I'm back from the toy brand that sells through its own web shop. They want a palm-sized folding quadcopter, sold in pairs, for children who fight each other indoors by infrared. Each aircraft shoots forwards, counts the hits it takes and shows them to both players. They plan 100,000 aircraft a year.

What they need:

- **Carrying:** folded, it goes into a pocket case of 65 x 85 x 36 mm inside, with its propellers on.
- **Flight:** 0.12 h (about 7 minutes) of hover on a charge, at 5.2 W from 3.7 V. It must still climb when the battery is nearly flat.
- **Mass:** 30 g at most, ready to fly.
- **Battery:** a flat one must not end the match, so a child changes it without tools. It charges from their present USB lead, which has the charger for one 3.7 V lithium cell in its USB plug and ends in a keyed three-pole blade plug, 2.0 mm pitch, 7 A.
- **Signals:** their 2.4 GHz handset, and infrared on a 38 kHz carrier.
- **Strength:** 10 N pressed down on top, from a finger or a hard landing.
- **Safety:** EN 62115 for electric toys. A propeller held still with the throttle open must not overheat anything.

Returns cost them more than anything else. Parcels get dropped, and aircraft hit walls and hard floors. Today they get back snapped arms, and aircraft that will not lift because the customer put the propellers on the wrong corners. A knocked arm should be fit to fly again once it is put right by hand, and a propeller should be changed without tools.

The cost aim is 7 US dollars ex works for the aircraft with its battery, without handset and lead. Processes and suppliers are open.

The designer's answer:

**Seven minutes from a small cell**

Hover takes 5.2 W × 0.12 h = 0.62 Wh. A 220 mAh pouch at 3.7 V holds 0.81 Wh, so the flight uses 77 % of it. With its protection circuit the cell measures 6 x 18 x 32 mm and weighs 5.6 g. Four motors with shafts add 6.8 g, which leaves about 18 g of the limit for everything else.

I set 22 g as the design mass. With walls that fill reliably, my piece-by-piece estimate comes to about 25 g, and I size the lift for that.

**Four rotors in a pocket case**

The rotors stand on a 55 mm square and carry 36 mm propellers. With rigid arms that is 65.4 mm over the pods and 91 mm over blades laid fore and aft, too big for the case both ways.

Swinging all four arms on upright pins fails too. The rear pods would come forward to about y = 0 and the front ones aft to y = 7, and pods 10.4 mm across do not fit 7 mm apart. Folding all four down fails at the nose: the front pods reach back to y = 20.3, and the body extends to 23.5.

So the pairs differ. The front arms swing 100° aft against the flanks. The rear arms fold 90° down behind the tail. There each foot crosses the middle by 4 mm, and with square pins the two would meet head on. Both rear pins are therefore turned 5.5° the same way in plan, and the legs pass with about 0.5 mm between them. Folded, with the blades fore and aft, the aircraft measures 56 x 73 x 32 mm.

**A hinge that gives instead of snapping**

Friction alone would loosen with wear and let an arm droop. Instead each knuckle has a groove for open and one for folded, and a spring presses it onto a ridge on the canopy. The ridge bears on one flank of the groove only, so it always pushes the arm against its stop.

The spring is 0.35 mm wire at about 5.7 N/mm. Squeezed by 0.7 mm it gives 4 N, and 0.45 mm more lifts the knuckle over the ridge. I estimate 17 N·mm to leave a groove. That is 17 / 14.3 = 1.2 N at a front pod, so a knock in the folding direction folds the arm.

The pin is a screw with a 1.5 mm shoulder. It tightens on its shoulder, so the assembler cannot clamp the knuckle.

Landing pushes the rear arms open. I take a finger's 10 N on the body's highest point, the infrared receiver at y = −12.2. It puts 10 × 37.7 / 55 / 2 = 3.4 N on each rear foot. The right one is 13.1 mm from its pin, which makes 45 N·mm. The stop lies about 2.2 mm above the pin and takes 20 N on roughly 4 mm², or 5 MPa. All 10 N on that one foot would make 15 MPa, and PP yields at about 30. At the front an even landing with 2.5 N on each foot makes 2.5 × 14.3 = 36 N·mm across the pin, so a shelf on the lower shell supports the screw's head.

**Lift with one transistor per motor**

Brushless motors would last longer, but each needs six transistors. At 7 dollars I take 6 x 15 mm brushed coreless motors, with one transistor and one diode each. They drive the propellers directly, and their own bushes are the only bearings. How many flights brushes and bushes last must be known before release, because worn motors come back too.

| | Torque per motor |
|---|---|
| Hover, 25,500 rpm (estimate) | 0.21 mN·m |
| Continuous rating | 0.3 mN·m |
| Full throttle, 34,500 rpm: 0.21 × (34.5/25.5)² | 0.38 mN·m |
| Peak at the current limit | 0.8 mN·m |

Full throttle is therefore for bursts. The estimated lift is 11 g per propeller at 3.7 V and 8.4 g at 3.1 V. Four times 8.4 g over 25 g is 1.3, so it still climbs on a low cell.

Firmware limits each motor to 1.2 A and stops all four if one stays there for 0.2 s. A blocked motor then takes 1.2² × 1.95 Ω × 0.2 s = 0.56 J. Below 63 % throttle (1.2 A × 1.95 Ω / 3.7 V) it never reaches that limit, and under that rule alone could go on taking nearly 2.8 W. The firmware therefore also stops all four when a motor draws more, for 0.2 s, than a turning propeller needs at that throttle.

The propellers are PA6, which fills a blade 0.72 mm thick at mid-span. Anticlockwise ones carry a raised dot, and so do the arms that take them. A dot is easily overlooked, so the shafts differ too: 0.8 mm on the clockwise motors and 1.0 mm on the anticlockwise ones, with hub bores to match. A clockwise hub would have to stretch from 0.85 to 1.0 mm, or 18 %, to go on the thick shaft, and an anticlockwise one sits 0.15 mm loose on the thin one.

Bare blades at this speed can hurt a child's eyes and fingers. Each propeller needs a guard that clips off for the pocket case and weighs 0.5 g at most; a 40 mm ring, 1 mm square in PP, takes 0.11 g of that. What the guards cost in lift has to be measured. Their clip on the pod, the bars that keep a finger out and their place in the case are still to be designed. So is the room for a knock that folds both front arms: their pods then stand 32 mm apart, and 40 mm rings would collide. The model below doesn't have the guards, and it must not be released without them.

**A battery that a child can change**

A cell fixed inside would ground the aircraft while it charges. The cell sits in a welded PP pack instead, with two hooks at the front and a thumb latch at the tail. Two dowels take the shear, which keeps it off the contacts. The pack's three-pole socket fits the header under the board and, off the aircraft, the USB lead. Its cut corners allow one way round.

**Shooting, and being seen to be hit**

The emitter looks out of the nose. The receiver stands through the canopy with its lens forwards. Hit lights face a window in each flank, and a lamp shows at the tail.

The receiver is also where a finger lands. A nylon spacer passes the push to the board. 10 N there, 5.2 mm behind the rear board screw, pulls that screw with 10 × 19.2 / 14 = 14 N. The screw reaches 3.2 mm into its boss.

The slide switch is rated at 50 mA and the motors can draw 4.8 A, so it only works the gate of a supply transistor.

**Leads through a moving joint**

Two 0.55 mm leads run from each motor through the closed arm, pass round the knuckle with slack and end in a keyed 2.5 A plug. Nothing is soldered after the arms are on. The repeated bend at the knuckle needs a life test.

**Moulds without spare movements**

At 100,000 a year every plastic piece is moulded. The canopy is ABS, for a stiff gloss shell. The frame is PP, which is tough and fills 0.8 mm walls. The lower shell, battery lid and front arms need no slides. Rear arms need them for the cross-lying hinge, and the canopy needs one. The feet are silicone and push into the cups.

**Assembly and repair**

1. Press the feet into the cups and the motors up into the arms, then close each arm with its cup and one screw.
2. Hang the arms on the canopy with spring and hinge screw.
3. Screw in the finished board and plug in the motors.
4. Fit the lower shell with four screws, press on the propellers, add their guards and clip in the pack.

There are 14 screws, all with a 1.2 mm thread. Propellers and feet change by hand. A new arm means taking off the lower shell.

**Check against the brief**

- **Case:** met, 56 x 73 x 32 mm, once the guards are off and the blades are laid fore and aft by hand. Whether the four guards go in with it is still to be checked, because a child who leaves them at home flies with bare blades.
- **Mass:** met by estimate if the guards weigh no more than 2 g together: about 25 g without them and 27 g with them, against 30 g. It is above my 22 g, because of the wall and blade thicknesses.
- **3.7 V, 5.2 W, 0.12 h:** the power is not met with the guards on. Hover without them takes 4 × 0.33 A + 0.05 A = 1.37 A, or 5.1 W. Each gram of guards adds about 0.2 W, so 2 g make it 5.5 W, and 0.12 h then uses 0.66 of the cell's 0.81 Wh. The firmware pulses the motors so fast that their current runs on through the diodes between pulses, which spares the cell; the saving is to be measured. If hover stays above 5.2 W, about 1.5 g has to come off, or the brand must be asked to allow 5.5 W. The 0.12 h isn't shown until the cell's yield at 1.5 A, down to the landing at 3.3 V, is known. Hard fighting shortens the flight; to be tested.
- **Climb on a low cell:** estimated 1.3 times the weight without the guards, and 4 × 8.4 / 27 = 1.2 times with them, less what they take from the air flow; to be tested.
- **10 N on top:** the rear stops have margin by calculation. The rear pins, of which the left foot bends the left one with 3.4 × 13.3 = 45 N·mm, the front hinges, the rear board screw's hold, and whether the feet squash by the 1.3 mm that brings the pack to the floor, are to be tested.
- **Battery change and USB lead:** met in layout for three poles, 2.0 mm pitch and 7 A. The lead's key shape, pole order and charging current have to be asked of the brand; the latch's life is to be tested.
- **Handset:** the board carries the radio and a quarter-wave wire antenna; the handset's protocol is needed from the brand, range to be tested.
- **Infrared:** 38 kHz met. The receiver faces forwards, so hits from astern are the weak spot; to be tested, and if they go uncounted, a second receiver must face aft. How the flank lights and tail lamp show the count to both players is still to be settled in the firmware.
- **Knocked arms:** they fold one way only, and with 40 mm guards on, the front pair could not fold fully; that is still to be solved with the guards. Blows against the stops, and drops in the parcel, are to be tested.
- **Propellers:** they push on and pull off without tools; whether the grip suits a child's hand is to be tested. The dots show the right corner, and the two shaft diameters guard against a wrong one: there a propeller either does not go on or does not grip. Whether a child can force one on is to be tested, and the motor price has to be asked again.
- **EN 62115 and blocked propeller:** not met, because the blades have no guards yet. The firmware stops a blocked motor at any throttle; how warm it gets is to be tested.
- **7 dollars:** not costed; parts, moulding and assembly have to be quoted before release. Brushed motors, moulds with few slides and one screw thread serve it.

design.py (build123d, millimetres) builds the pieces and their assembly, and ends with product, the parts list, where each made piece names the folder of its shop programs. Its other words: bodies: what moves as one, the first standing still; joins: how the copies of a body hold; joints: a tree, each at 0 in the pose drawn; holds_by: the pair that keeps a setting, or hand, or load; lifted: off the floor for this move; stops: copies that meet at the end of a range; followers: pushed along until they touch; springs: their two ends; cables: drawn only; order: each copy with the way it comes from, and how far; show: about six seconds of the product at work; set: formed after fitting; limbs: a latch, tab or flap that bends as part of its piece; yearly: how many are made in a year; spec: the ratings, loads, sizes and flows of such a product; turn: leaves its place by turning; drives: what moves each axis; balances: it walks, flies, swims or balances. Part 1 of 2:

FILE: design.py
"""The tail is at -y, the nose at +y."""

import math
from functools import cache

from build123d import *


# ---- Mouldings
WALL, ARM_WALL = 0.8, 0.9  # the frame is PP, which fills thinner walls than ABS
CANOPY_WALL = 0.95
DRAFT = 1.0
LEAD_IN = 0.3
FINE_DRAFT = 0.6  # ribs, bores and the faces of the hinges

# ---- Self-tapping screws 1.2
SCREW_D, SCREW_HEAD_D, SCREW_HEAD_H = 1.2, 2.3, 1.0
PILOT_D, CLEAR_D, COUNTERBORE_D, COUNTERBORE_H = 0.95, 1.4, 2.6, 1.2
BOSS_D, CANOPY_BOSS_D, PILOT_DEPTH = 2.7, 3.0, 4.3
CASE_SCREW_L, BOARD_SCREW_L = 5, 4

# ---- Axes
ROTOR_PITCH, REAR_ROTOR_Y = 55, -29.5
ROTOR_X, FRONT_ROTOR_Y = ROTOR_PITCH / 2, REAR_ROTOR_Y + ROTOR_PITCH  # a square
HINGE_X, HINGE_Y, HINGE_Z, REAR_FOLD = 15.5, -17.3, 19.5, 90  # the rear arms fold down behind the tail
SKEW = 5.5  # both rear pins are turned the same way in plan, so that the folded legs lie side by side
PIVOT_X, PIVOT_Y, PIVOT_Z, FRONT_FOLD = 14, 20.9, 14.7, 100  # the front arms swing back against the flanks on upright pins
FRONT_DROP = 5.6
# name: side in x, side in y, turn seen from above (1 is anticlockwise), angle of the blades
CORNERS = {"rear right": (1, -1, -1, 24), "rear left": (-1, -1, 1, -33), "front left": (-1, 1, -1, 18), "front right": (1, 1, 1, -14)}
CLOCKWISE, ANTICLOCKWISE = [[c for c in CORNERS if CORNERS[c][2] == turn] for turn in (-1, 1)]

# ---- Body
BODY_W, TAIL_Y, TAIL_R = 22, -22, 0.8
NOSE_Y, NOSE_CORNER_Y, NOSE_W = 23.5, 22, 7
PACK_Z, PACK_SEAM_Z, BELLY_Z, RIM_Z = 1.3, 5.0, 10.0, 13.2
FLOOR_Z = BELLY_Z + WALL
BELLY_DRAFT = 4
# y, half width of the spine, and the height of its crown, of its ridges, of the flank and of the wing tip
CANOPY_ROWS = [
    (-22.5, 3.2, 22.0, 21.6, 23.1, 22.3),
    (-15, 3.7, 23.6, 23.4, 23.8, 22.4),
    (-8, 4.3, 24.7, 24.8, 23.5, 21.6),
    (-1, 4.7, 25.2, 25.4, 22.9, 20.2),
    (7, 4.4, 24.2, 24.3, 20.9, 17.8),
    (15, 3.7, 21.7, 21.4, 18.5, 16.8),
    (26, 2.6, 17.2, 16.8, 17.2, 16.7),
]
ROOF = 1.05  # measured upright
SCOOP_ROWS = [(3.1, 21.8, 0.3), (7, 21.0, 2.7), (11.1, 20.3, 3.0)]  # x, height of the sill, reach into the roof
PLINTH_W, PLINTH_Y, PLINTH_Z, PLINTH_R = 7, (-15, -7.8), 24.8, 0.3
WINDOW_X, WINDOW_W, WINDOW_H = 6.4, 1.5, 1.8  # the tail lamp stands in it
HIT_WINDOW_Y, HIT_WINDOW_W, HIT_WINDOW_H = 4.2, 2.0, 2.8  # one in each flank
SNOUT_D, SNOUT_Y, SADDLE_Y = 5.3, 25, 19.3
CASE_SCREWS = [(x, y) for y in (-11.5, 11.5) for x in (-8.6, 8.6)]
VENTS, VENT_W, VENT_PITCH, VENT_Y = (12, 17, 17, 17, 12), 4, 5.6, -9.7  # their lengths, from the tail

# ---- Hinges, all four alike: a shoulder screw is the pin, and a spring under its head presses the knuckle onto a ridge on the canopy
PIN_D, PIN_L, PIN_THREAD_L, PIN_HEAD_D, PIN_HEAD_H = 1.5, 4.7, 3, 2.5, 2.3
PIN_BORE, HEAD_BORE = PIN_D + 0.05, PIN_HEAD_D + 0.05  # the knuckle runs on the shoulder at one end and on the head at the other
PIN_SEAT = 0.5  # the shoulder is screwed home on the floor of this seat
SPRING_D, SPRING_WIRE, SPRING_COILS, SPRING_FREE, SPRING_L = 2.4, 0.35, 3, 3.5, 2.8  # 6 N/mm: 4 N seated, 7 N on the ridge
KNUCKLE_R = 2.2
CAM_LIFT, CAM_GAP, CAM_CREST, CAM_SLOPE, CAM_PLAY = 0.45, 0.15, 0.4, 35, 0.15  # about 17 N mm to leave a groove; the flanks are flat enough for a cranked arm that is pushed at its pod
END_PLAY = CAM_LIFT + 0.1  # behind the knuckle
PIN_HEAD_AT = CAM_GAP + PIN_SEAT - PIN_L  # from the knuckle's grooved face

# ---- Rear roots, from their pins
ROOT_BACK, ROOT_REACH, ROOT_INNER = 3.9, 2.6, 5.8
ROOT_SWEEP = (6.3, 10.9)  # at the wing tip and inside the flank
FORK_ROOF = [(1.7, 1.8), (0.8, 2.3), (-2.4, 2.4), (-ROOT_INNER, -0.6)]
CHEEK_R = 1.5
LUG_REACH, LUG_H = 2.4, 0.9
SCREW_SEAT_W, SCREW_SEAT_DEPTH = 3.0, 0.25
WIRE_SLOT_W = 2.4

# ---- Front roots: a wing on the canopy and a shelf on the lower shell
WING_R, WING_EAR, WING_BOSS_Z = 2.7, 4.6, 19.6
SHELF_R, SHELF_BOSS_Z, TRUNNION_D = 2.85, 8.5, 3.95
FRONT_SLOT_Y, FRONT_SLOT_Z = (17.2, 19.8), 11.5

# ---- Arms: the pod's axis is their origin
ARM_W, ARM_UNDER, ARM_SEAM = 4.6, 3.8, 1.3  # underside and seam, below the rear pins
ARM_SHOULDER, ARM_CREST, ARM_RISE_RUN = 2.7, 4.0, 5.5  # top at the root and at the pod, above the rear pins
ELBOW_AT = 6.4  # from the pin to the crank in a rear arm
SHOULDER_X, SHOULDER_FOOT, HEEL_X = 2.5, 1.7, (1.0, 3.1)
PIVOT_OFFSET = 1.0  # a front pin stands ahead of its arm's middle, and the leads pass behind it
NECK_CHANNEL_W, NECK_ROOF, NECK_END = 1.6, 0.4, 9  # thick walls from the knuckle round the elbow, to that far from the pod
CLOCK_L, CLOCK_H = 1.7, 0.8
KNEE_AT, KNEE_R, KNEE_H, KNEE_STEP = 5.9, 3.3, 5.7, 0.3
MARK_D, MARK_H = 0.8, 0.2  # a raised dot on the anticlockwise propellers and on the arms that take them, in place of letters

# ---- Pods, as (radius, height)
SLEEVE_TOP, SLEEVE_EDGE, SLEEVE_FOOT_R = (4.4, 26), 0.5, 4.65
COLLAR, COLLAR_CROWN = [(4.62, 12.6), (5.2, 15.5), (4.75, 18.2)], (5.06, 16.9)
CUP_TIP, CUP_CHIN, CUP_BELLY, CUP_WAIST, CUP_TOP_R = (1.5, 3.5), (3.1, 4.8), (3.9, 6.9), (4.45, 8.9), 4.52
POD_BORE_R, POD_BORE_TOP_R, SHAFT_HOLE_D = 3.7, 3.5, 4.0
SLOT_ANGLES, SLOT_W, SLOT_Z, SLOT_R = (45, 225, 315), 3.0, 20.5, 3.05
REAR_RIBS, FRONT_RIBS, RIB_W, PILOT_L = (0, 82, 172, 270), (0, 95, 186, 270), 1.0, 1.6
MOTOR_GRIP, BEAD_L = 0.2, 3  # crush beads, tight on the diameter
FLUTE_R, FLUTE_DEPTH, FLUTE_Z = 1.3, 0.25, 5.9
FOOT_D = 2.6
FOOT_PLUG_D, FOOT_PLUG_L, FOOT_SOCKET_D, FOOT_SOCKET_L = 2.2, 1.7, 1.9, 2.2  # squeezed by 14 % in a blind socket, with room to lengthen

# ---- Coreless motor 0615
MOTOR_D, MOTOR_L, MOTOR_Z, SHAFT_L = 6, 15, 10, 5
SHAFT_D = {"A": 0.8, "B": 1.0}  # clockwise and anticlockwise, so that a propeller grips only on a motor of its own hand
MOTOR_LEAD_D = 0.55  # 30 AWG

# ---- Propellers, from the hub's underside
PROP_Z, HUB_D, HUB_H = 26.1, 3.4, 5.9
HUB_PLAY, HUB_GRIP = 0.05, 0.05  # on the shaft's diameter: the bore is wider, and three lands in it are tighter and crush on the shaft
# radius, leading and trailing edge across, leading and trailing edge high, thickness
BLADE_ROWS = [
    (0.9, 1.1, -1.1, 4.3, 1.8, 1.7),  # the root flares into the hub
    (3, 1.9, -2.3, 4.0, 1.6, 0.9),
    (6, 2.4, -3.1, 3.9, 1.4, 0.75),
    (9, 2.5, -3.2, 3.7, 1.4, 0.72),
    (12, 2.2, -2.8, 3.5, 1.7, 0.68),
    (15, 1.6, -2.0, 3.3, 2.1, 0.6),
    (17, 0.9, -1.1, 3.1, 2.5, 0.45),
    (18, 0.3, -0.3, 2.9, 2.8, 0.25),
]
BLADE_CAMBER, MARK_ROW = 0.05, 1  # of the chord; the row that carries the dot
BLADE_EDGE = 0.22  # nylon fills a thinner blade than PP, but needs this land at the edges and 0.6 over most of the span

# ---- Battery pack
PACK_W, PACK_Y, GRIP_W, PACK_DRAFT, PACK_EDGE = 22.4, (-20, 19.6), 10.8, 1.5, 0.3
PACK_SKIN = 0.7  # over and under the cell
CELL, CELL_Y, CELL_PLAY = (18, 32, 6), 2.4, 0.3  # pouch 601830, with 2 more for the protection circuit on its end
CELL_RIBS = (-8, 2, 12)
TONGUE_H, WELD_BEAD, WELD_TRAVEL = 1.1, 0.2, 0.8  # shear joint: the tongue as welded; as moulded it is that much too wide, and lower
CELL_PAD = (12, 20, BELLY_Z - PACK_Z - 2 * PACK_SKIN - CELL[2])  # foam tape 2, squeezed by 35 %
LATCH_W, LATCH_Y, LATCH_TOP = 4.4, (-20.2, -18.9), 13.4
LATCH_PAD_H = 0.4  # the floor is that much thicker under the leaf
PAD_W, PAD_Y, PAD_Z = 5.8, TAIL_Y - 0.5, (5.4, 8.3)
BARB, BARB_PLAY, LATCH_ROOM_Y = 0.65, 0.2, -18.0
PARTITION_GAP, CELL_LEAD_Z, CELL_LEAD_D = (4.4, 5.8), 5.0, 0.8
HOOK_X, HOOK_W, HOOK_REACH = 5.5, 3, 1.0
DOWELS, DOWEL_D, DOWEL_TIP_D, DOWEL_H, DOWEL_HOLE_D = [(-8.2, -15.4), (8.2, -15.4)], 1.8, 0.9, 3.2, 1.95  # they locate the pack in the shell
OUTLET, OUTLET_Y, OUTLET_Z, OUTLET_FLANGE, OUTLET_KEY = (6.6, 2.6, 5), -16.0, 7.4, (9.2, 0.8), 0.9
POWER_PITCH, POWER_BLADE = 2.0, (0.5, 1.4)  # three-pole blade connector, 2.0 pitch

# ---- Flight board and what stands on it
BOARD_Z, BOARD_T = 14.8, 0.8
BOARD_HALF = [(6.7, -18.6), (6.7, -9.7), (9.5, -9.2), (9.5, 9.2), (6.7, 9.7), (6.7, 17)]
BOARD_EAR = [(8.8, -18.6), (8.8, -16.4), (6.7, -16.4)]  # for the tail lamp
BOARD_SCREWS, BOARD_HOLE_D = [(0, -7), (0, 7)], 1.4
BOARD_REST_W, BOARD_REST_Y = 1.3, -17.2  # backs the board behind the power header
SOCKET_AT, SOCKET, PLUG = (4.5, 6.2), (4.2, 4.5, 1.4), (3.4, 3.6, 1.3)  # Molex Pico-EZmate, two poles
PLUG_PITCH, PLUG_FLOOR, PLUG_GRIP = 1.2, 0.3, 0.04
LEAD_PITCH, LEAD_W = 2.54, 0.45
RECEIVER, RECEIVER_LENS_R, RECEIVER_Y, RECEIVER_PLAY = (5.0, 2.8, 6.95), 2.0, -12.2, 0.08  # Vishay Minicast, its lens toward the nose
SPACER = (6.6, 1.8, 7.2)
LAMP, LAMP_D, LAMP_L, LAMP_Y, LAMP_PIN_Y = (3.3, 1.4, 2.4), 1.8, 3.0, -18.45, -17.5  # 1.8 mm lamp
EMITTER_Y, EMITTER_PIN_Y, EMITTER_D = 18.2, 15.2, 3.0  # T-1 lamp
SWITCH_X, SWITCH, KNOB, SWITCH_TRAVEL = -8.0, (2.8, 6.7, 1.4), (2.0, 1.3, 1.0), 1.5  # MSK-12C02
SWITCH_PINS, SWITCH_TABS, SWITCH_PEGS, PEG_D = (2.25, -0.75, -2.25), (1.1, 3.65), (1.5, -1.5), 0.75  # the middle pin is the common
BAROMETER_AT, FOAM = (7.0, 0), (4.0, 4.4, 2.4)
ANTENNA_AT = (5.6, 15.6)
BOARD_TOP = BOARD_Z + BOARD_T
RECEIVER_Z, LAMP_Z = BOARD_TOP + SPACER[2], RIM_Z - WINDOW_H / 2
LOW, HIGH = (Align.CENTER, Align.CENTER, Align.MIN), (Align.CENTER, Align.CENTER, Align.MAX)


# ---------------------------------------------------------------- Drafted features
def both_sides(half):
    """An outline from its right half, anticlockwise."""
    return [*half, *[(-x, y) for x, y in reversed(half)]]


def oblong(x0, x1, y0, y1):
    return [(x0, y0), (x1, y0), (x1, y1), (x0, y1)]


def inset(points, by):
    """An anticlockwise outline moved inward, with mitred corners."""
    moved = []
    for a, b, c in zip(points[-1:] + points[:-1], points, points[1:] + points[:1]):
        m, n = [Vector(p[1] - q[1], q[0] - p[0]).normalized() for p, q in ((a, b), (b, c))]
        v = Vector(b) + (m + n) * (by / (1 + m.dot(n)))
        moved.append((v.X, v.Y))
    return moved


def prism(points, z0, z1, draft=DRAFT):
    """The outline at z0, drawn to z1 and narrowing by the draft."""
    with BuildPart() as p:
        for z, outline in ((z0, points), (z1, inset(points, abs(z1 - z0) * math.tan(math.radians(draft))))):
            with BuildSketch(Plane.XY.offset(z)):
                Polygon(*outline, align=None)
        loft(ruled=True)
    return p.part


def post(at, d, z0, z1, draft=FINE_DRAFT):
    """A round boss or core pin of diameter d at z0, narrowing toward z1."""
    with BuildPart() as p:
        with BuildSketch(Plane.XZ):
            Polygon((0, z0), (d / 2, z0), (d / 2 - abs(z1 - z0) * math.tan(math.radians(draft)), z1), (0, z1), align=None)
        revolve(axis=Axis.Z)
    return p.part.moved(Pos(*at))


def pilot(at, z):
    """The cored hole for a self-tapping screw that comes from below."""
    r = PILOT_D / 2
    with BuildPart() as p:
        with BuildSketch(Plane.XZ):
            Polygon((0, z), (r + 0.2, z), (r + 0.02, z + LEAD_IN), (r - 0.025, z + PILOT_DEPTH), (0, z + PILOT_DEPTH), align=None)
        revolve(axis=Axis.Z)
    return p.part.moved(Pos(*at))


def rod(x, z, d, y0, y1):
    """A cylinder that lies fore and aft."""
    with BuildPart() as p:
        with BuildSketch(Plane.XZ.offset(-min(y0, y1))):
            with Locations((x, z)):
                Circle(d / 2)
        extrude(amount=-abs(y1 - y0))
    return p.part


def profile_xz(points, y0, y1):
    with BuildPart() as p:
        with BuildSketch(Plane.XZ.offset(-y0)):
            Polygon(*points, align=None)
        extrude(amount=y1 - y0, dir=(0, 1, 0))
    return p.part


def profile_yz(points, x0, x1):
    with BuildPart() as p:
        with BuildSketch(Plane.YZ.offset(x0)):
            Polygon(*points, align=None)
        extrude(amount=x1 - x0, dir=(1, 0, 0))
    return p.part


def turned(points):
    """A solid of revolution about z, from its (radius, height) outline."""
    with BuildPart() as p:
        with BuildSketch(Plane.XZ):
            Polygon(*points, align=None)
        revolve(axis=Axis.Z)
    return p.part


def pair(shape):
    return [shape, shape.mirror(Plane.YZ)]


# ---------------------------------------------------------------- Hinges
class Layout:
    """One arm in its own frame: the pod's axis is the origin, and x runs outward along the inner limb. It is drawn right-handed."""

    def __init__(self, corner):
        side, end, spin = CORNERS[corner][:3]
        self.front, self.hand, self.marked = end > 0, -side * end, spin > 0
        if self.front:
            to_pin = Vector(PIVOT_X - ROTOR_X, FRONT_ROTOR_Y - PIVOT_Y)
            self.turn = -math.degrees(math.atan(to_pin.Y / -to_pin.X) + math.asin(PIVOT_OFFSET / to_pin.length))
        else:
            to_pin = Vector(HINGE_X - ROTOR_X, HINGE_Y - REAR_ROTOR_Y)
            self.turn = -side * SKEW
        self.pin = tuple(to_pin.rotate(Axis.Z, -self.turn))[:2]
        self.elbow = (self.pin[0] + ELBOW_AT, 0 if self.front else self.pin[1])
        self.crank = math.degrees(math.atan2(-self.elbow[0], self.elbow[1]))  # of the outer limb, from y
        self.knee = self.on_limb(KNEE_AT)
        self.level = HINGE_Z - FRONT_DROP * self.front
        self.seam, self.under = self.level - ARM_SEAM, self.level - ARM_UNDER
        self.fold = FRONT_FOLD if self.front else REAR_FOLD
        self.pod = Pos(side * ROTOR_X, FRONT_ROTOR_Y if self.front else REAR_ROTOR_Y)
        self.place = self.pod * Rot(0, 0, 180 * self.front + self.hand * self.turn)
        self.cam = Pos(*self.pin) * (FRONT_CAM if self.front else REAR_CAM)

    def on_limb(self, along, across=0.0):
        return tuple(Vector(across, along).rotate(Axis.Z, self.crank))[:2]

    def point(self, x, y, z):
        """A point of the arm, on the aircraft."""
        return (self.place * Pos(self.hand * x, y, z)).position

    def on_pin(self, along):
        """A point of the hinge's axis on the aircraft, from the knuckle's grooved face."""
        return self.point(*(self.cam * Pos(0, 0, along)).position)

    def at_root(self, shape):
        """A feature drawn about the pin, on the aircraft."""
        shape = shape.moved(Pos(*self.pin))
        return (shape if self.hand > 0 else shape.mirror(Plane.YZ)).moved(self.place)


# The knuckle's grooved face, from the pin: z points at the canopy, the ridge lies along x, and the arm folds anticlockwise.
REAR_CAM, FRONT_CAM = Plane((0, ARM_W / 2, HINGE_Z), x_dir=(0, 0, 1), z_dir=(0, 1, 0)).location, Pos(0, 0, PIVOT_Z)
ARMS = {corner: Layout(corner) for corner in CORNERS}
REAR_ARMS, FRONT_ARMS = [[a for a in ARMS.values() if a.front == front] for front in (False, True)]


def at_roots(arms, shape):
    return [a.at_root(shape) for a in arms]


def cam_section(floor, left=0.0, right=0.0):
    """The ridge's section from inside the canopy down to floor, widened on either side."""
    top = CAM_GAP + 0.1
    low, high = [CAM_CREST / 2 + (z + CAM_LIFT) / math.tan(math.radians(CAM_SLOPE)) for z in (floor, top)]
    return [(-low - left, floor), (low + right, floor), (high + right, top), (-high - left, top)]


def cam_ridge(more=0.0):
    return profile_yz(cam_section(-CAM_LIFT), -KNUCKLE_R, KNUCKLE_R + more)


def cam_grooves(fold):
    """A groove for the open arm and one for the folded arm. The ridge bears on one flank only, and so keeps the arm pressed on its stop."""
    opened, folded = [profile_yz(cam_section(-CAM_LIFT - 0.1, *play), 0, KNUCKLE_R + CAM_PLAY) for play in ((0, CAM_PLAY), (CAM_PLAY, 0))]
    return [groove.rotate(Axis.Z, angle + half) for groove, angle in ((opened, 0), (folded, -fold)) for half in (0, 180)]


def knuckle_bore():
    """The pocket for the screw's head and the spring, and the bearing on its shoulder."""
    pocket, bore, floor = HEAD_BORE / 2, PIN_BORE / 2, PIN_HEAD_AT + SPRING_L
    return turned([(0, -ARM_W), (pocket + 0.1, -ARM_W), (pocket, 0.1 - ARM_W), (pocket, floor), (bore + 0.1, floor), (bore, floor + 0.15), (bore, CAM_GAP), (0, CAM_GAP)])


def pin_hole():
    """The seat for the screw's shoulder, and the pilot for its thread."""
    seat, bore, r = CAM_GAP + PIN_SEAT, PIN_BORE / 2, PILOT_D / 2
    return turned([(0, -1), (bore, -1), (bore, seat), (r + 0.02, seat), (r - 0.025, seat + PIN_THREAD_L + 0.5), (0, seat + PIN_THREAD_L + 0.5)])


# ---------------------------------------------------------------- Canopy
FLANK = BODY_W / 2
CANOPY_TOP = 27
BODY_PLAN = both_sides([(FLANK, TAIL_Y), (FLANK, NOSE_CORNER_Y - 0.6), (FLANK - 1, NOSE_CORNER_Y), (NOSE_W / 2, NOSE_Y)])
ROOT_PLAN = [(-ROOT_INNER, -ROOT_BACK), (ROOT_REACH, -ROOT_BACK), (ROOT_REACH, ROOT_SWEEP[0]), (-ROOT_INNER, ROOT_SWEEP[1])]
ROOT_Z, WING_Z = HINGE_Z - ARM_UNDER, PIVOT_Z + CAM_GAP
FORK_Y = (-ARM_W / 2 - END_PLAY, ARM_W / 2 + CAM_GAP)
WING_PLAN = [(FLANK - 1, PIVOT_Y - WING_R - 0.3), (PIVOT_X + 0.3, PIVOT_Y - WING_R + 0.05), (PIVOT_X + 0.3, PIVOT_Y + WING_R + 0.2), (FLANK - 3, NOSE_CORNER_Y)]
EAR_PLAN = [(-1.5, -WING_R + 0.6), (1.5, -WING_R - 0.7), (WING_EAR, -WING_R + 0.1), (WING_EAR, PIVOT_OFFSET - ARM_W / 2 + 0.02), (0, PIVOT_OFFSET - ARM_W / 2 + 0.02)]
SWITCH_NOTCH = KNOB[1] + SWITCH_TRAVEL + 0.6


def hull(z, draft):
    """The body from its rim up or down to z, with the tail's corners rounded."""
    with BuildPart() as p:
        for level in (RIM_Z, z):
            with BuildSketch(Plane.XY.offset(level)) as s:
                Polygon(*inset(BODY_PLAN, abs(level - RIM_Z) * math.tan(math.radians(draft))), align=None)
                fillet(s.vertices().group_by(Axis.Y)[0], TAIL_R)
        loft(ruled=True)
    return p.part


@cache
def under_roof(below=0.0):
    """All that lies under the canopy's crowned top, or that far beneath it."""
    edge = HINGE_X + ROOT_REACH + 1
    with BuildPart() as p:
        for y, spine, crown, ridge, flank, tip in CANOPY_ROWS:
            with BuildSketch(Plane.XZ.offset(-y)):
                with BuildLine():
                    Spline((-spine, ridge - below), (0, crown - below), (spine, ridge - below))
                    for s in (1, -1):
                        Spline((s * spine, ridge - below), (s * FLANK, flank - below), (s * edge, tip - below))
                    Polyline((edge, tip - below), (edge, 5), (-edge, 5), (-edge, tip - below))
                make_face()
        loft()
    return p.part


@cache
def scoop(more=0.0):
    """The hollow over the right half of the tail, or the same grown by a wall."""
    rows = [(x + more * (k - 1), sill - more, reach + more) for k, (x, sill, reach) in enumerate(SCOOP_ROWS)]
    with BuildPart() as p:
        for x, sill, reach in rows:
            with BuildSketch(Plane.YZ.offset(x)):
                with BuildLine():
                    ThreePointArc((TAIL_Y - 0.2, sill), (TAIL_Y + 0.62 * reach, sill + 0.9), (TAIL_Y + reach + 0.1, sill + 3.4 + more))
                    Polyline((TAIL_Y + reach + 0.1, sill + 3.4 + more), (TAIL_Y + reach + 0.3, CANOPY_TOP), (TAIL_Y - 0.2, CANOPY_TOP), (TAIL_Y - 0.2, sill))
                make_face()
        loft()
    return p.part


def root_block():
    return prism(ROOT_PLAN, ROOT_Z, CANOPY_TOP)


def cheek_corner():
    with BuildPart() as p:
        add(profile_xz(oblong(ROOT_REACH - CHEEK_R, ROOT_REACH + 1, ROOT_Z - 1, ROOT_Z + CHEEK_R), -ROOT_BACK - 1, ROOT_SWEEP[1]))
        add(rod(ROOT_REACH - CHEEK_R, ROOT_Z + CHEEK_R, 2 * CHEEK_R, -ROOT_BACK - 1, ROOT_SWEEP[1]), mode=Mode.SUBTRACT)
    return p.part


def root_lug():
    return profile_xz([(-ROOT_INNER, ROOT_Z - LUG_H), (-LUG_REACH - 0.2, ROOT_Z - LUG_H), (-LUG_REACH, ROOT_Z), (-ROOT_INNER, ROOT_Z)], -ROOT_BACK, FORK_Y[1] + CANOPY_WALL)


def fork():
    """The room between the cheeks. The jambs at its back stop the folded arm, and the end of its roof the open one."""
    (back, front), end = FORK_Y, ROOT_REACH + 1
    with BuildPart() as p:
        add(prism(oblong(-ARM_UNDER - 0.04, end, back - 0.05, front + 0.05), ROOT_Z - LUG_H - 0.1, HINGE_Z + 3, FINE_DRAFT))
        add(profile_yz([(back - LEAD_IN, ROOT_Z), (front + LEAD_IN, ROOT_Z), (front, ROOT_Z + 2 * LEAD_IN), (back, ROOT_Z + 2 * LEAD_IN)], 0.2 - LUG_REACH, end))
        add(profile_xz([(-ROOT_INNER, ROOT_Z - 2), (end, ROOT_Z - 2), *[(x, HINGE_Z + up) for x, up in [(end, FORK_ROOF[0][1]), *FORK_ROOF]]], back - 1, front + 1), mode=Mode.INTERSECT)
        add(cam_ridge(1).moved(REAR_CAM), mode=Mode.SUBTRACT)
    return p.part


def wire_slot_plan(arm, x0, x1, play=0.0):
    """Where a rear arm's leads cross the flank, between two distances from the middle."""
    at = arm.point(arm.pin[0] - HINGE_X + FLANK, arm.pin[1], 0)
    return oblong(*sorted(math.copysign(x, at.X) for x in (x0, x1)), at.Y - WIRE_SLOT_W / 2 + play, at.Y + WIRE_SLOT_W / 2 - play)


def root_pocket():
    """Cores out the swept web behind the inner cheek, beside and under the screw"""
    y, swept = FORK_Y[1] + CANOPY_WALL + 0.05, inset(ROOT_PLAN, CANOPY_WALL + 0.05)
    with BuildPart() as p:
        add(prism([(swept[3][0], y), (swept[2][0], y), *swept[2:]], ROOT_Z - 0.1, CANOPY_TOP, FINE_DRAFT))
        add(profile_xz([(-1.5, HINGE_Z - 1.5), (ROOT_REACH, HINGE_Z - 1.5), (ROOT_REACH, CANOPY_TOP), (-1.6, CANOPY_TOP)], 0, ROOT_SWEEP[1]), mode=Mode.SUBTRACT)
    return p.part


def screw_seat():
    y, half = SCREW_SEAT_DEPTH - ROOT_BACK + 0.1, SCREW_SEAT_W / 2
    with BuildPart() as p:
        add(rod(0, HINGE_Z, SCREW_SEAT_W, y - 1, y))
        add(profile_xz([(-half, HINGE_Z), (half, HINGE_Z), (half + 0.1, HINGE_Z + 5), (-half - 0.1, HINGE_Z + 5)], y - 1, y))
    return p.part


def hinge_holes():
    """The outer cheek carries the screw's head, and the inner cheek its shoulder and thread."""
    with BuildPart() as p:
        add([rod(0, HINGE_Z, HEAD_BORE, -ROOT_BACK - 1, 0), rod(0, HINGE_Z, PIN_BORE, 0, ARM_W / 2), pin_hole().moved(REAR_CAM)])
    return p.part


def wings(z0=WING_Z, z1=CANOPY_TOP, more=0.0):
    """The front roots. The ear on each stops the open arm."""
    with BuildPart() as p:
        add(pair(prism(inset(WING_PLAN, -more), z0, z1)))
        add(pair(post((PIVOT_X, PIVOT_Y), 2 * (WING_R + more), z0, z1, DRAFT)))
        add(at_roots(FRONT_ARMS, prism(inset(EAR_PLAN, -more), z0, min(z1, z0 + 5))))
    return p.part


def wing_boss():
    with BuildPart() as p:
        add(post((0, 0), CANOPY_BOSS_D, WING_Z + 1, WING_BOSS_Z, 3))
        fillet(p.edges().sort_by(Axis.Z)[-1], 0.8)
    return p.part


def plinth():
    with BuildPart() as p:
        add(prism(oblong(-PLINTH_W / 2, PLINTH_W / 2, *PLINTH_Y), PLINTH_Z - 2, PLINTH_Z, 3))
        fillet(p.edges().filter_by_position(Axis.Z, PLINTH_Z - 1.5, PLINTH_Z + 1), PLINTH_R)
    return p.part


def hit_windows():
    return pair(prism(oblong(FLANK - CANOPY_WALL - 0.5, FLANK + 1, HIT_WINDOW_Y - HIT_WINDOW_W / 2, HIT_WINDOW_Y + HIT_WINDOW_W / 2), RIM_Z - 0.1, RIM_Z + HIT_WINDOW_H))


def receiver_socket():
    """Follows the receiver's block and lens, with a lead-in from below."""
    w, d, h = RECEIVER
    with BuildPart() as p:
        for z, play in ((RECEIVER_Z, RECEIVER_PLAY + LEAD_IN), (RECEIVER_Z + 0.4, RECEIVER_PLAY), (PLINTH_Z + 1, RECEIVER_PLAY)):
            with BuildSketch(Plane.XY.offset(z)):
                with BuildLine():
                    x, y, r = w / 2 + play, d / 2 + play, RECEIVER_LENS_R + RECEIVER_PLAY
                    Polyline((-r, y), (-x, y), (-x, -y), (x, -y), (x, y), (r, y))
                    ThreePointArc((r, y), (0, d / 2 + r), (-r, y))
                make_face()
        loft(ruled=True)
        add(prism(oblong(-PLINTH_W / 2 - 0.1, PLINTH_W / 2 + 0.1, PLINTH_Y[0] + 0.2 - RECEIVER_Y, d / 2), RECEIVER_Z - 1, RECEIVER_Z + 0.05))  # room for its spacer
    return p.part.moved(Pos(0, RECEIVER_Y))


def switch_notch():
    return prism(oblong(-FLANK - 1, -FLANK + CANOPY_WALL + 0.5, -SWITCH_NOTCH / 2, SWITCH_NOTCH / 2), RIM_Z - 0.1, BOARD_TOP + SWITCH[2] + 0.1)


def emitter_bore():
    return rod(0, RIM_Z, EMITTER_D + 0.2, SADDLE_Y - 1, SNOUT_Y + 1)


@cache
def make_canopy():
    with BuildPart() as room:
        add(prism(inset(BODY_PLAN, CANOPY_WALL), RIM_Z, CANOPY_TOP))
        add(under_roof(ROOF), mode=Mode.INTERSECT)
        add(pair(scoop(CANOPY_WALL)), mode=Mode.SUBTRACT)
    with BuildPart() as inside:  # bosses, the board's rest, the receiver's collar and the emitter's saddle
        add([post(at, CANOPY_BOSS_D, CANOPY_TOP, RIM_Z) for at in CASE_SCREWS])
        add([prism(oblong(*sorted((x, math.copysign(FLANK - 0.5, x))), y - 1.1, y + 1.1), CANOPY_TOP, RIM_Z, FINE_DRAFT) for x, y in CASE_SCREWS])
        add([post(at, CANOPY_BOSS_D, CANOPY_TOP, BOARD_TOP) for at in BOARD_SCREWS])
        add(prism(oblong(-BOARD_REST_W / 2, BOARD_REST_W / 2, TAIL_Y + 0.4, BOARD_REST_Y), CANOPY_TOP, BOARD_TOP, FINE_DRAFT))
        add(prism(oblong(-PLINTH_W / 2, PLINTH_W / 2, PLINTH_Y[0] + 0.3, PLINTH_Y[1]), CANOPY_TOP, RECEIVER_Z + 0.05, FINE_DRAFT))
        add(prism(oblong(-SNOUT_D / 2, SNOUT_D / 2, SADDLE_Y - 0.1, SADDLE_Y + 1.25), CANOPY_TOP, RIM_Z, FINE_DRAFT))
        add(under_roof(ROOF / 2), mode=Mode.INTERSECT)
        add(pair(scoop(CANOPY_WALL / 2)), mode=Mode.SUBTRACT)
    with BuildPart() as p:
        add(hull(CANOPY_TOP, DRAFT))
        add([*at_roots(REAR_ARMS, root_block()), wings()])
        add(under_roof(), mode=Mode.INTERSECT)
        add(at_roots(REAR_ARMS, root_lug()) + at_roots(FRONT_ARMS, wing_boss()) + at_roots(FRONT_ARMS, cam_ridge().moved(FRONT_CAM)))
        add(plinth())
        add(rod(0, RIM_Z, SNOUT_D, NOSE_Y - 0.6, SNOUT_Y).split(Plane.XY.offset(RIM_Z)))
        add(pair(scoop()), mode=Mode.SUBTRACT)
        add(room.part, mode=Mode.SUBTRACT)
        add(inside.part)
        with BuildPart(mode=Mode.SUBTRACT):
            add(at_roots(REAR_ARMS, root_pocket()))
            add(prism(inset(BODY_PLAN, -0.15), CANOPY_TOP, RIM_Z, FINE_DRAFT), mode=Mode.SUBTRACT)
            add(under_roof(ROOF), mode=Mode.INTERSECT)
        for feature in (cheek_corner, fork, screw_seat, hinge_holes):
            add(at_roots(REAR_ARMS, feature()), mode=Mode.SUBTRACT)
        add([prism(wire_slot_plan(a, FLANK - 2, FLANK + 1.2), BELLY_Z - 1, HINGE_Z, FINE_DRAFT) for a in REAR_ARMS], mode=Mode.SUBTRACT)
        add(at_roots(FRONT_ARMS, pin_hole().moved(FRONT_CAM)), mode=Mode.SUBTRACT)
        add([switch_notch(), *hit_windows(), emitter_bore(), receiver_socket()], mode=Mode.SUBTRACT)
        add([pilot(at, RIM_Z) for at in CASE_SCREWS] + [pilot(at, BOARD_TOP) for at in BOARD_SCREWS], mode=Mode.SUBTRACT)
    return p.part


# ---------------------------------------------------------------- Lower shell
LEDGE_Y = LATCH_Y[0] - 0.1
HOOK_Y = PACK_Y[1] - 0.15
WELL_Z = PIVOT_Z - ARM_W - END_PLAY
SHELF_PLAN = [(FLANK - 0.6, PIVOT_Y - SHELF_R - 0.2), (PIVOT_X, PIVOT_Y - SHELF_R + 0.1), (PIVOT_X, PIVOT_Y + SHELF_R - 0.1), (FLANK - 0.6, NOSE_CORNER_Y - 0.9)]


def shell_notches():
    """The window for the tail lamp, and a way for each front arm's leads."""
    window = prism(oblong(WINDOW_X - WINDOW_W / 2, WINDOW_X + WINDOW_W / 2, TAIL_Y - 1, TAIL_Y + 2), RIM_Z + 0.1, RIM_Z - WINDOW_H)
    return [window, *pair(prism(oblong(FLANK - 1.5, FLANK + 1, *FRONT_SLOT_Y), RIM_Z + 0.1, FRONT_SLOT_Z))]


def shelves(z0, z1):
    """They carry the heads of the front hinge screws"""
    with BuildPart() as p:
        add(pair(prism(SHELF_PLAN, z0, z1, 0)) + pair(post((PIVOT_X, PIVOT_Y), 2 * SHELF_R, z0, z1, 0)))
    return p.part


@cache
def make_lower_shell():
    with BuildPart() as p:
        add(hull(BELLY_Z, BELLY_DRAFT))
        add(rod(0, RIM_Z, SNOUT_D, NOSE_Y - 0.6, SNOUT_Y).split(Plane.XY.offset(RIM_Z), keep=Keep.BOTTOM))
        add(shelves(BELLY_Z, FLOOR_Z))
        add(at_roots(FRONT_ARMS, turned([(0, BELLY_Z), (SHELF_R, BELLY_Z), (SHELF_R, WELL_Z - 0.25), (HEAD_BORE / 2 + WALL, SHELF_BOSS_Z), (0, SHELF_BOSS_Z)])))
        with BuildPart():  # the wall stands upright over each shelf
            add(prism(BODY_PLAN, FLOOR_Z, RIM_Z, 0))
            add(shelves(FLOOR_Z, RIM_Z), mode=Mode.INTERSECT)
        add(prism(inset(BODY_PLAN, WALL), RIM_Z, FLOOR_Z, BELLY_DRAFT), mode=Mode.SUBTRACT)
        # Screw posts, the emitter's saddle, and tongues that locate the canopy and close its slots
        add([post(at, COUNTERBORE_D + 1.6, BELLY_Z + 0.3, BELLY_Z + COUNTERBORE_H + WALL, 2) for at in CASE_SCREWS])
        add([post(at, CLEAR_D + 2 * WALL + 0.1, FLOOR_Z, RIM_Z) for at in CASE_SCREWS])
        add(prism(oblong(-SNOUT_D / 2, SNOUT_D / 2, SADDLE_Y, SADDLE_Y + WALL), BELLY_Z + 0.3, RIM_Z))
        add([prism(wire_slot_plan(a, FLANK - WALL - 0.1, FLANK, 0.15), RIM_Z, ROOT_Z - LUG_H) for a in REAR_ARMS])
        add(prism(oblong(-FLANK, -FLANK + WALL + 0.1, -SWITCH_NOTCH / 2 + 0.1, SWITCH_NOTCH / 2 - 0.1), RIM_Z, BOARD_TOP - 0.1))
        add([*shell_notches(), emitter_bore()], mode=Mode.SUBTRACT)
        r, well = HEAD_BORE / 2 + 0.03, TRUNNION_D / 2 + 0.12
        add(at_roots(FRONT_ARMS, turned([(0, 0), (r, 0), (r, WELL_Z - LEAD_IN), (r + LEAD_IN, WELL_Z), (well, WELL_Z), (well, FLOOR_Z), (0, FLOOR_Z)])), mode=Mode.SUBTRACT)
        # Openings for the pack's dowels, latch and socket, each with a lead-in, for its hooks, and vents for the barometer
        r = DOWEL_HOLE_D / 2
        add([turned([(0, BELLY_Z), (r + LEAD_IN, BELLY_Z), (r, BELLY_Z + LEAD_IN), (r, FLOOR_Z), (0, FLOOR_Z)]).moved(Pos(*at)) for at in DOWELS], mode=Mode.SUBTRACT)
        opening = oblong(-OUTLET[0] / 2 - 0.3, OUTLET[0] / 2 + 0.3, LEDGE_Y, OUTLET_Y + OUTLET[1] / 2 + 0.3)
        add(prism(inset(opening, -WALL / 2), BELLY_Z, BELLY_Z + WALL / 2, 45), mode=Mode.SUBTRACT)
        with BuildSketch(Plane.XY.offset(BELLY_Z)):
            Polygon(*opening, align=None)
            with Locations((HOOK_X, HOOK_Y + 0.1), (-HOOK_X, HOOK_Y + 0.1)):
                Rectangle(HOOK_W + 0.3, WALL + HOOK_REACH + 0.6, align=(Align.CENTER, Align.MAX))
            for k, length in enumerate(VENTS):
                with Locations((0, VENT_Y + k * VENT_PITCH)):
                    SlotOverall(length, VENT_W)
        extrude(amount=WALL, mode=Mode.SUBTRACT)
        with Locations(*[(*at, BELLY_Z) for at in CASE_SCREWS]):
            Cylinder(COUNTERBORE_D / 2, COUNTERBORE_H, align=LOW, mode=Mode.SUBTRACT)
            Cylinder(CLEAR_D / 2, RIM_Z - BELLY_Z, align=LOW, mode=Mode.SUBTRACT)
    return p.part


# ---------------------------------------------------------------- Battery pack
PACK_PLAN = both_sides([(GRIP_W / 2, TAIL_Y), (GRIP_W / 2 + 0.3, PACK_Y[0]), (PACK_W / 2, PACK_Y[0]), (PACK_W / 2, PACK_Y[1])])
CELL_END = CELL_Y - CELL[1] / 2
PARTITION = oblong(-CELL[0] / 2 + 3, CELL[0] / 2 - 3, CELL_END - WALL - 0.2, CELL_END - 0.2)
TRAY_FLOOR_Z = PACK_Z + PACK_SKIN
OUTLET_SEAT_Z = BELLY_Z - PACK_SKIN - OUTLET_FLANGE[1]


def pack_half(z, wall=0.0):
    """Half of the pack from its seam to z, or the room inside it."""
    with BuildPart() as p:
        end = z - math.copysign(min(wall, PACK_SKIN), z - PACK_SEAM_Z)
        for level in (PACK_SEAM_Z, end):
            with BuildSketch(Plane.XY.offset(level)) as s:
                Polygon(*inset(PACK_PLAN, wall + abs(level - PACK_SEAM_Z) * math.tan(math.radians(PACK_DRAFT))), align=None)
                fillet(s.vertices(), 0.5)
        loft(ruled=True)
    return p.part


def pack_step(wall, height, draft=PACK_DRAFT):
    """The pack's outline moved in by a wall, standing on the seam."""
    with BuildPart() as p:
        for up in (0, height):
            with BuildSketch(Plane.XY.offset(PACK_SEAM_Z + up)) as s:
                Polygon(*inset(PACK_PLAN, wall + up * math.tan(math.radians(draft))), align=None)
                fillet(s.vertices(), 0.5)
        loft(ruled=True)
    return p.part


def outlet_plan(play=0.0):
    """The pack's socket. Its two cut corners key it, in the lid, the header and the charger's plug."""
    x, y = OUTLET[0] / 2, OUTLET[1] / 2
    return inset(both_sides([(x, -y), (x, y - OUTLET_KEY), (x - OUTLET_KEY, y)]), -play)


def tongue(bead=0.0):
    """The tray's tongue as it is welded into the lid, or as it is moulded, with a bead outside and room above for the melt."""
    with BuildPart() as p:
        add(pack_step(WALL / 2 - bead, WELD_TRAVEL if bead else TONGUE_H))
        add([pack_step(WALL, TONGUE_H, 0), pad_window()], mode=Mode.SUBTRACT)
    return p.part


def pad_window():
    return profile_xz(both_sides([(PAD_W / 2 + 0.25, PACK_SEAM_Z - 1), (PAD_W / 2 + 0.15, PAD_Z[1] + 0.2), (LATCH_W / 2 + 0.2, PAD_Z[1] + 0.2), (LATCH_W / 2 + 0.15, BELLY_Z + 1)]), TAIL_Y - 1, LATCH_ROOM_Y)


@cache
def make_battery_lid():
    with BuildPart() as p:
        add(pack_half(BELLY_Z))
        add([pack_half(BELLY_Z, WALL), pack_step(WALL / 2, TONGUE_H)], mode=Mode.SUBTRACT)
        add(pad_window(), mode=Mode.SUBTRACT)
        add(prism(outlet_plan(0.1), BELLY_Z - 2 * WALL, BELLY_Z, 0).moved(Pos(0, OUTLET_Y)), mode=Mode.SUBTRACT)
        r = DOWEL_D / 2
        add([turned([(0, BELLY_Z), (r, BELLY_Z), (r - 0.01, FLOOR_Z + 0.1), (DOWEL_TIP_D / 2, BELLY_Z + DOWEL_H), (0, BELLY_Z + DOWEL_H)]).moved(Pos(*at)) for at in DOWELS])
        add(prism(PARTITION, BELLY_Z - 0.5, PARTITION_GAP[1], FINE_DRAFT))  # between socket and cell
        # Two hooks that go into the lower shell
        y, z = HOOK_Y, FLOOR_Z + 0.05
        add(pair(profile_yz([(y - WALL - 0.1, BELLY_Z - 0.3), (y, BELLY_Z - 0.3), (y, z), (y + HOOK_REACH - 0.3, z), (y + HOOK_REACH, z + 0.2), (y + HOOK_REACH, z + WALL), (y - WALL, z + WALL)], HOOK_X - HOOK_W / 2, HOOK_X + HOOK_W / 2)))
    return p.part


RELIEF_Y = TAIL_Y + WALL + 0.1


def pad_relief():
    """The opening under the press pad, through which the mould forms its root."""
    return prism(oblong(-PAD_W / 2 - 0.1, PAD_W / 2 + 0.1, RELIEF_Y, LATCH_Y[0]), PACK_Z, PAD_Z[0], 0)


@cache
def make_battery_tray(bead=0.0):
    front, back = LATCH_Y
    z = FLOOR_Z + BARB_PLAY
    with BuildPart() as p:
        add(pack_half(PACK_Z))
        fillet(p.edges().group_by(Axis.Z)[0], PACK_EDGE)
        add(pack_half(PACK_Z, WALL), mode=Mode.SUBTRACT)
        add(tongue(bead))
        # The latch: a leaf with a gusset at its root, a barb whose ramp runs across its top, and a press pad that stands proud of the tail
        with BuildPart():
            add(profile_yz([(front, PACK_Z + 0.5), (back + 0.7, PACK_Z + 0.5), (back + 0.1, TRAY_FLOOR_Z + LATCH_PAD_H + 0.3), (back - 0.05, LATCH_TOP), (back - 0.5, LATCH_TOP), (front - BARB, z + 0.2), (front - BARB, z), (front, z)], -PAD_W, PAD_W))
            add(prism(oblong(-LATCH_W / 2 - 0.05, LATCH_W / 2 + 0.05, TAIL_Y, 0), PACK_Z, LATCH_TOP + 1, FINE_DRAFT), mode=Mode.INTERSECT)
        add(prism(oblong(-PAD_W / 2, PAD_W / 2, front, CELL_END - WALL), PACK_Z + 0.5, TRAY_FLOOR_Z + LATCH_PAD_H))  # stiffens the floor under it
        add(profile_yz([(front, PAD_Z[0]), (front, PAD_Z[1]), (PAD_Y + 0.4, PAD_Z[1] - 0.05), (PAD_Y, PAD_Z[1] - 0.45), (PAD_Y, PAD_Z[0] + 0.5), (RELIEF_Y, PAD_Z[0])], -PAD_W / 2, PAD_W / 2))
        add(prism(oblong(-PAD_W / 2 - 0.1, PAD_W / 2 + 0.1, TAIL_Y + WALL / 2, RELIEF_Y), PACK_Z + 0.5, PACK_SEAM_Z, 0))
        add(pad_relief(), mode=Mode.SUBTRACT)
        # Ribs that locate the cell, and posts under the socket
        for y in CELL_RIBS:
            add(pair(prism(oblong(CELL[0] / 2 + CELL_PLAY, PACK_W / 2 - 0.6, y - WALL / 2, y + WALL / 2), PACK_Z + 0.5, PACK_SEAM_Z, FINE_DRAFT)))
        add(pair(prism(oblong(OUTLET[0] / 2 + 0.2, OUTLET_FLANGE[0] / 2, OUTLET_Y - OUTLET[1] / 2, OUTLET_Y + OUTLET[1] / 2), PACK_Z + 0.5, OUTLET_SEAT_Z, FINE_DRAFT)))
        add(prism(PARTITION, PACK_Z + 0.5, PARTITION_GAP[0], FINE_DRAFT))  # the cell's end stop; its leads pass over it
    return p.part


# ---------------------------------------------------------------- Arms and pod cups
def arm_plan(a, half, start):
    """The outline from start, measured from the pin, round the elbow to the pod's axis."""
    mitre = half * math.tan(math.radians(90 - a.crank) / 2)
    x, (bend, y) = a.pin[0] + start, a.elbow
    return [(x, y + half), (x, y - half), (bend - mitre, y - half), a.on_limb(0, -half), a.on_limb(0, half), (bend + mitre, y + half)]


def knee(a, wall=0.0):
    """The dome between arm and pod that holds the cup's screw."""
    r, h, seam = KNEE_R - wall, KNEE_H - wall, a.seam
    with BuildPart() as p:
        with BuildSketch(Plane.XZ):
            with BuildLine():
                side = Line((r, seam), (r - 0.1, seam + h - r + 0.5))
                TangentArc(side @ 1, (0.6, seam + h), tangent=side % 1)
                Polyline((0.6, seam + h), (0, seam + h), (0, seam), (r, seam))
            make_face()
        revolve(axis=Axis.Z)
    return p.part.moved(Pos(*a.knee) * Rot(0, 0, a.crank - 90))


def round_pod(a, shape, angles):
    """Copies of a feature, at angles that are square to the aircraft."""
    return [shape.rotate(Axis.Z, angle - a.turn) for angle in angles]


def sleeve_slots(a):
    """Cooling slots, open upward, which show the motor can."""
    half, top = SLOT_W / 2, SLEEVE_TOP[1] + 0.5
    with BuildPart() as p:
        with BuildSketch(Plane.YZ.offset(SLOT_R)) as s:
            Polygon((-half + 0.15, SLOT_Z), (half - 0.15, SLOT_Z), (half + 0.15, top), (-half - 0.15, top), align=None)
            fillet(s.vertices().group_by(Axis.Y)[0], 0.9)
        extrude(amount=3)
    return round_pod(a, p.part, SLOT_ANGLES)


def flutes(a):
    """Four shallow flutes that run out on the cup's taper."""
    rows = [(CUP_BELLY[0] - 0.25, FLUTE_Z), (CUP_WAIST[0] - FLUTE_DEPTH - 0.1, CUP_WAIST[1] - 0.4), (CUP_TOP_R - FLUTE_DEPTH, COLLAR[0][1])]
    with BuildPart() as p:
        for r, z in rows:
            with BuildSketch(Plane.XY.offset(z)):
                with Locations((r + FLUTE_R, 0)):
                    Circle(FLUTE_R)
        loft(ruled=True)
    return round_pod(a, p.part, range(0, 360, 90))


def collar_crown():
    """Rounds the collar's upper half."""
    with BuildPart() as p:
        with BuildSketch(Plane.XZ):
            with BuildLine():
                ThreePointArc(COLLAR[1], COLLAR_CROWN, COLLAR[2])
                Polyline(COLLAR[2], (0, COLLAR[2][1]), (0, COLLAR[1][1]), COLLAR[1])
            make_face()
        revolve(axis=Axis.Z)
    return p.part


def collar_notches(a):
    r, z = COLLAR[1]
    return round_pod(a, post((r + FLUTE_R - 0.42, 0), 2 * FLUTE_R, z + 0.05, COLLAR[2][1], -DRAFT), (0, 270) if a.front else (0, 180, 270))


def arm_room(a):
    """The cable channel: narrow and low in the neck, which carries the crank's twist, and wide toward the pod."""
    x, z, half = a.pin[0], a.level, ARM_W / 2 - ARM_WALL
    with BuildPart() as p:
        add(prism(arm_plan(a, NECK_CHANNEL_W / 2, HEEL_X[1] + ARM_WALL if a.front else -3), a.under - 0.1, z + ARM_CREST, FINE_DRAFT))
        add(prism(oblong(-half, half, 0, NECK_END), a.seam - 0.1, z + ARM_CREST, FINE_DRAFT).rotate(Axis.Z, a.crank))
        add(profile_xz([(x - 3, a.under - 1), (5, a.under - 1), (5, z + ARM_CREST - ARM_WALL), (x + SHOULDER_X + ARM_RISE_RUN, z + ARM_CREST - ARM_WALL),
                        (x + SHOULDER_X + ARM_WALL, z + NECK_ROOF), (x + KNUCKLE_R - 0.1, z), (x - 3, z)], -5, 20), mode=Mode.INTERSECT)
        add(rod(x, z, 2 * KNUCKLE_R, -5, 20), mode=Mode.SUBTRACT)
    return p.part

def rear_limb(a):
    """Seen along its pin: knuckle, heel, shoulder and rising top."""
    x, z = a.pin[0], a.level
    with BuildPart() as side:
        with BuildSketch(Plane.XZ):
            with BuildLine():
                start = math.degrees(math.asin(SHOULDER_FOOT / KNUCKLE_R))
                eye = CenterArc((x, z), KNUCKLE_R, start, 228 - start)
                Polyline(eye @ 1, (x + HEEL_X[0], a.under), (x + HEEL_X[1] - 0.05, a.under), (x + HEEL_X[1], a.seam), (5, a.seam), (5, z + ARM_CREST), (x + SHOULDER_X + ARM_RISE_RUN, z + ARM_CREST),
                         (x + SHOULDER_X, z + ARM_SHOULDER), (x + SHOULDER_X, z + SHOULDER_FOOT), eye @ 0)
            make_face()
        extrude(amount=20, both=True)
    with BuildPart() as p:
        add([prism(arm_plan(a, ARM_W / 2, -3), a.seam, end) for end in (z + ARM_CREST + 1, a.under - 1)])
        add(side.part, mode=Mode.INTERSECT)
    return p.part


def front_limb(a):
    """A straight limb, and a low neck that reaches under the wing to the knuckle"""
    (x, y), z, shoulder = a.pin, a.level, a.pin[0] + HEEL_X[1]
    with BuildPart() as p:
        add(prism([(x, -ARM_W / 2), (0, -ARM_W / 2), (0, ARM_W / 2), (shoulder, ARM_W / 2), (x, y + KNUCKLE_R - 0.3)], a.seam, z + ARM_CREST + 1))
        add(profile_xz([(x, a.seam), (0, a.seam), (0, z + ARM_CREST), (x + SHOULDER_X + ARM_RISE_RUN, z + ARM_CREST), (shoulder + 0.05, z + ARM_SHOULDER), (shoulder, PIVOT_Z), (x, PIVOT_Z)], -5, 5), mode=Mode.INTERSECT)
        add([post(a.pin, 2 * KNUCKLE_R, a.seam, end) for end in (PIVOT_Z, FLOOR_Z + END_PLAY)])
        add(post(a.pin, TRUNNION_D, FLOOR_Z + END_PLAY, PIVOT_Z - ARM_W))
    return p.part


def motor_rib(seam):
    """It guides the motor, a bead on it grips the can, and its end is a pilot for the cup"""
    stop, guide, grip = MOTOR_Z + MOTOR_L, MOTOR_D / 2 + 0.01, (MOTOR_D - MOTOR_GRIP) / 2
    with BuildPart() as p:
        with BuildSketch(Plane.XZ):
            Polygon((guide + 0.1, seam - PILOT_L), (POD_BORE_R - 0.15, seam - PILOT_L), (POD_BORE_R - 0.08, seam), (POD_BORE_R + 0.1, seam), (POD_BORE_R + 0.1, stop + 0.2), (guide, stop + 0.2), (guide + 0.02, seam - PILOT_L + 0.6), align=None)
        extrude(amount=RIB_W, both=True)
        add(prism(oblong(0, 5, -RIB_W / 2 - 0.1, RIB_W / 2 + 0.1), stop + 0.3, seam - PILOT_L - 0.1, FINE_DRAFT), mode=Mode.INTERSECT)
        for z, crest in ((stop + 0.2, grip), (stop - BEAD_L, grip), (stop - BEAD_L - 1, guide + 0.03)):
            with BuildSketch(Plane.XY.offset(z)):
                Polygon((crest, 0), (crest + 0.3, -0.3), (crest + 0.3, 0.3), align=None)
        loft(ruled=True)
    return p.part


def arm(corner):
    a = ARMS[corner]
    seam, top, stop = a.seam, SLEEVE_TOP[1], MOTOR_Z + MOTOR_L
    with BuildPart() as p:
        add(front_limb(a) if a.front else rear_limb(a))
        with BuildSketch(Plane.XZ) as s:
            Polygon((0, seam), *(COLLAR if a.front else []), (SLEEVE_FOOT_R, COLLAR[2][1]), SLEEVE_TOP, (0, top), align=None)
            fillet(s.vertices().group_by(Axis.Y)[-1].sort_by(Axis.X)[-1], SLEEVE_EDGE)
        revolve(axis=Axis.Z)
        if a.front:
            add(collar_crown())
            add(collar_notches(a), mode=Mode.SUBTRACT)
        add(knee(a))
        add([arm_room(a), knee(a, ARM_WALL)], mode=Mode.SUBTRACT)
        add(turned([(0, seam), (POD_BORE_R, seam), (POD_BORE_TOP_R, stop), (SHAFT_HOLE_D / 2, stop), (SHAFT_HOLE_D / 2, top), (0, top)]), mode=Mode.SUBTRACT)
        add(round_pod(a, motor_rib(seam), FRONT_RIBS if a.front else REAR_RIBS))
        add(sleeve_slots(a), mode=Mode.SUBTRACT)
        add(post(a.knee, BOSS_D - 0.1, seam + KNEE_H - 0.6, seam))
        add(pilot(a.knee, seam), mode=Mode.SUBTRACT)
        for cut in (knuckle_bore(), *cam_grooves(a.fold)):
            add(cut.moved(a.cam), mode=Mode.SUBTRACT)
        # Two tongues clock the cup
        x, inner, outer = a.pin[0] + HEEL_X[1] + 0.3, NECK_CHANNEL_W / 2, ARM_W / 2 - ARM_WALL - 0.05
        add([prism(oblong(x, x + CLOCK_L, *sorted((a.elbow[1] + s * inner, a.elbow[1] + s * outer))), seam, seam - CLOCK_H, 2) for s in (1, -1)])
        if a.marked:
            add(post(a.knee, MARK_D, seam + KNEE_H, seam + KNEE_H + MARK_H, 20))
        if a.hand < 0:
            mirror(about=Plane.YZ, mode=Mode.REPLACE)
    return p.part


def pod_cup(corner):
    a = ARMS[corner]
    seam, under = a.seam, a.under
    socket_top, floor, boss = CUP_TIP[1] + FOOT_SOCKET_L, CUP_CHIN[1] + 0.5, FOOT_SOCKET_D / 2 + WALL
    with BuildPart() as p:
        with BuildSketch(Plane.XZ):
            with BuildLine():
                Polyline((0, seam), (0, CUP_TIP[1]), CUP_TIP, CUP_CHIN)
                ThreePointArc(CUP_CHIN, CUP_BELLY, CUP_WAIST)
                Polyline(CUP_WAIST, (CUP_TOP_R, COLLAR[0][1]), *([] if a.front else COLLAR), (0, seam))
            make_face()
        revolve(axis=Axis.Z)
        if not a.front:
            add(collar_crown())
        add(flutes(a) + ([] if a.front else collar_notches(a)), mode=Mode.SUBTRACT)
        add([prism(arm_plan(a, ARM_W / 2, HEEL_X[1] + 0.1), seam, under), post(a.knee, 2 * KNEE_R, seam, under - KNEE_STEP, 2)])
        with BuildPart(mode=Mode.SUBTRACT):  # the cable channel, which steps up over the screw's seat
            add(prism(arm_plan(a, ARM_W / 2 - ARM_WALL, 0), seam, under + ARM_WALL))
            add(post(a.knee, COUNTERBORE_D + 2 * ARM_WALL, under, under + COUNTERBORE_H + ARM_WALL), mode=Mode.SUBTRACT)
            add(post(a.knee, 2 * (KNEE_R - ARM_WALL), seam, under + COUNTERBORE_H + ARM_WALL))
            add(post(a.knee, BOSS_D - 0.1, under, seam), mode=Mode.SUBTRACT)
        with BuildPart(mode=Mode.SUBTRACT):  # the room for motor and leads, over the foot's socket, with two posts behind the brush cap
            add(turned([(0, socket_top + WALL), (boss - 0.3, socket_top + WALL), (boss, floor), (CUP_CHIN[0] - 0.7, floor), (CUP_BELLY[0] - 0.85, CUP_BELLY[1] + 0.3), (POD_BORE_R - 0.12, CUP_WAIST[1] + 0.2), (POD_BORE_R, seam), (0, seam)]))
            add([prism(oblong(boss - 0.5, 5, -0.5, 0.5), floor - 0.1, MOTOR_Z).rotate(Axis.Z, a.crank + half) for half in (0, 180)], mode=Mode.SUBTRACT)
        r = FOOT_SOCKET_D / 2
        add(turned([(0, CUP_TIP[1]), (r + 0.15, CUP_TIP[1]), (r, CUP_TIP[1] + LEAD_IN), (r, socket_top), (0, socket_top)]), mode=Mode.SUBTRACT)
        with Locations((*a.knee, under + COUNTERBORE_H)):
            Cylinder(COUNTERBORE_D / 2, 5, align=HIGH, mode=Mode.SUBTRACT)
            Cylinder(CLEAR_D / 2, ARM_UNDER, align=LOW, mode=Mode.SUBTRACT)
        if a.hand < 0:
            mirror(about=Plane.YZ, mode=Mode.REPLACE)
    return p.part


def make_rear_right_arm():
    return arm("rear right")


def make_rear_left_arm():
    return arm("rear left")


def make_front_left_arm():
    return arm("front left")


def make_front_right_arm():
    return arm("front right")


def make_rear_right_cup():
    return pod_cup("rear right")


def make_rear_left_cup():
    return pod_cup("rear left")


def make_front_left_cup():
    return pod_cup("front left")


def make_front_right_cup():
    return pod_cup("front right")
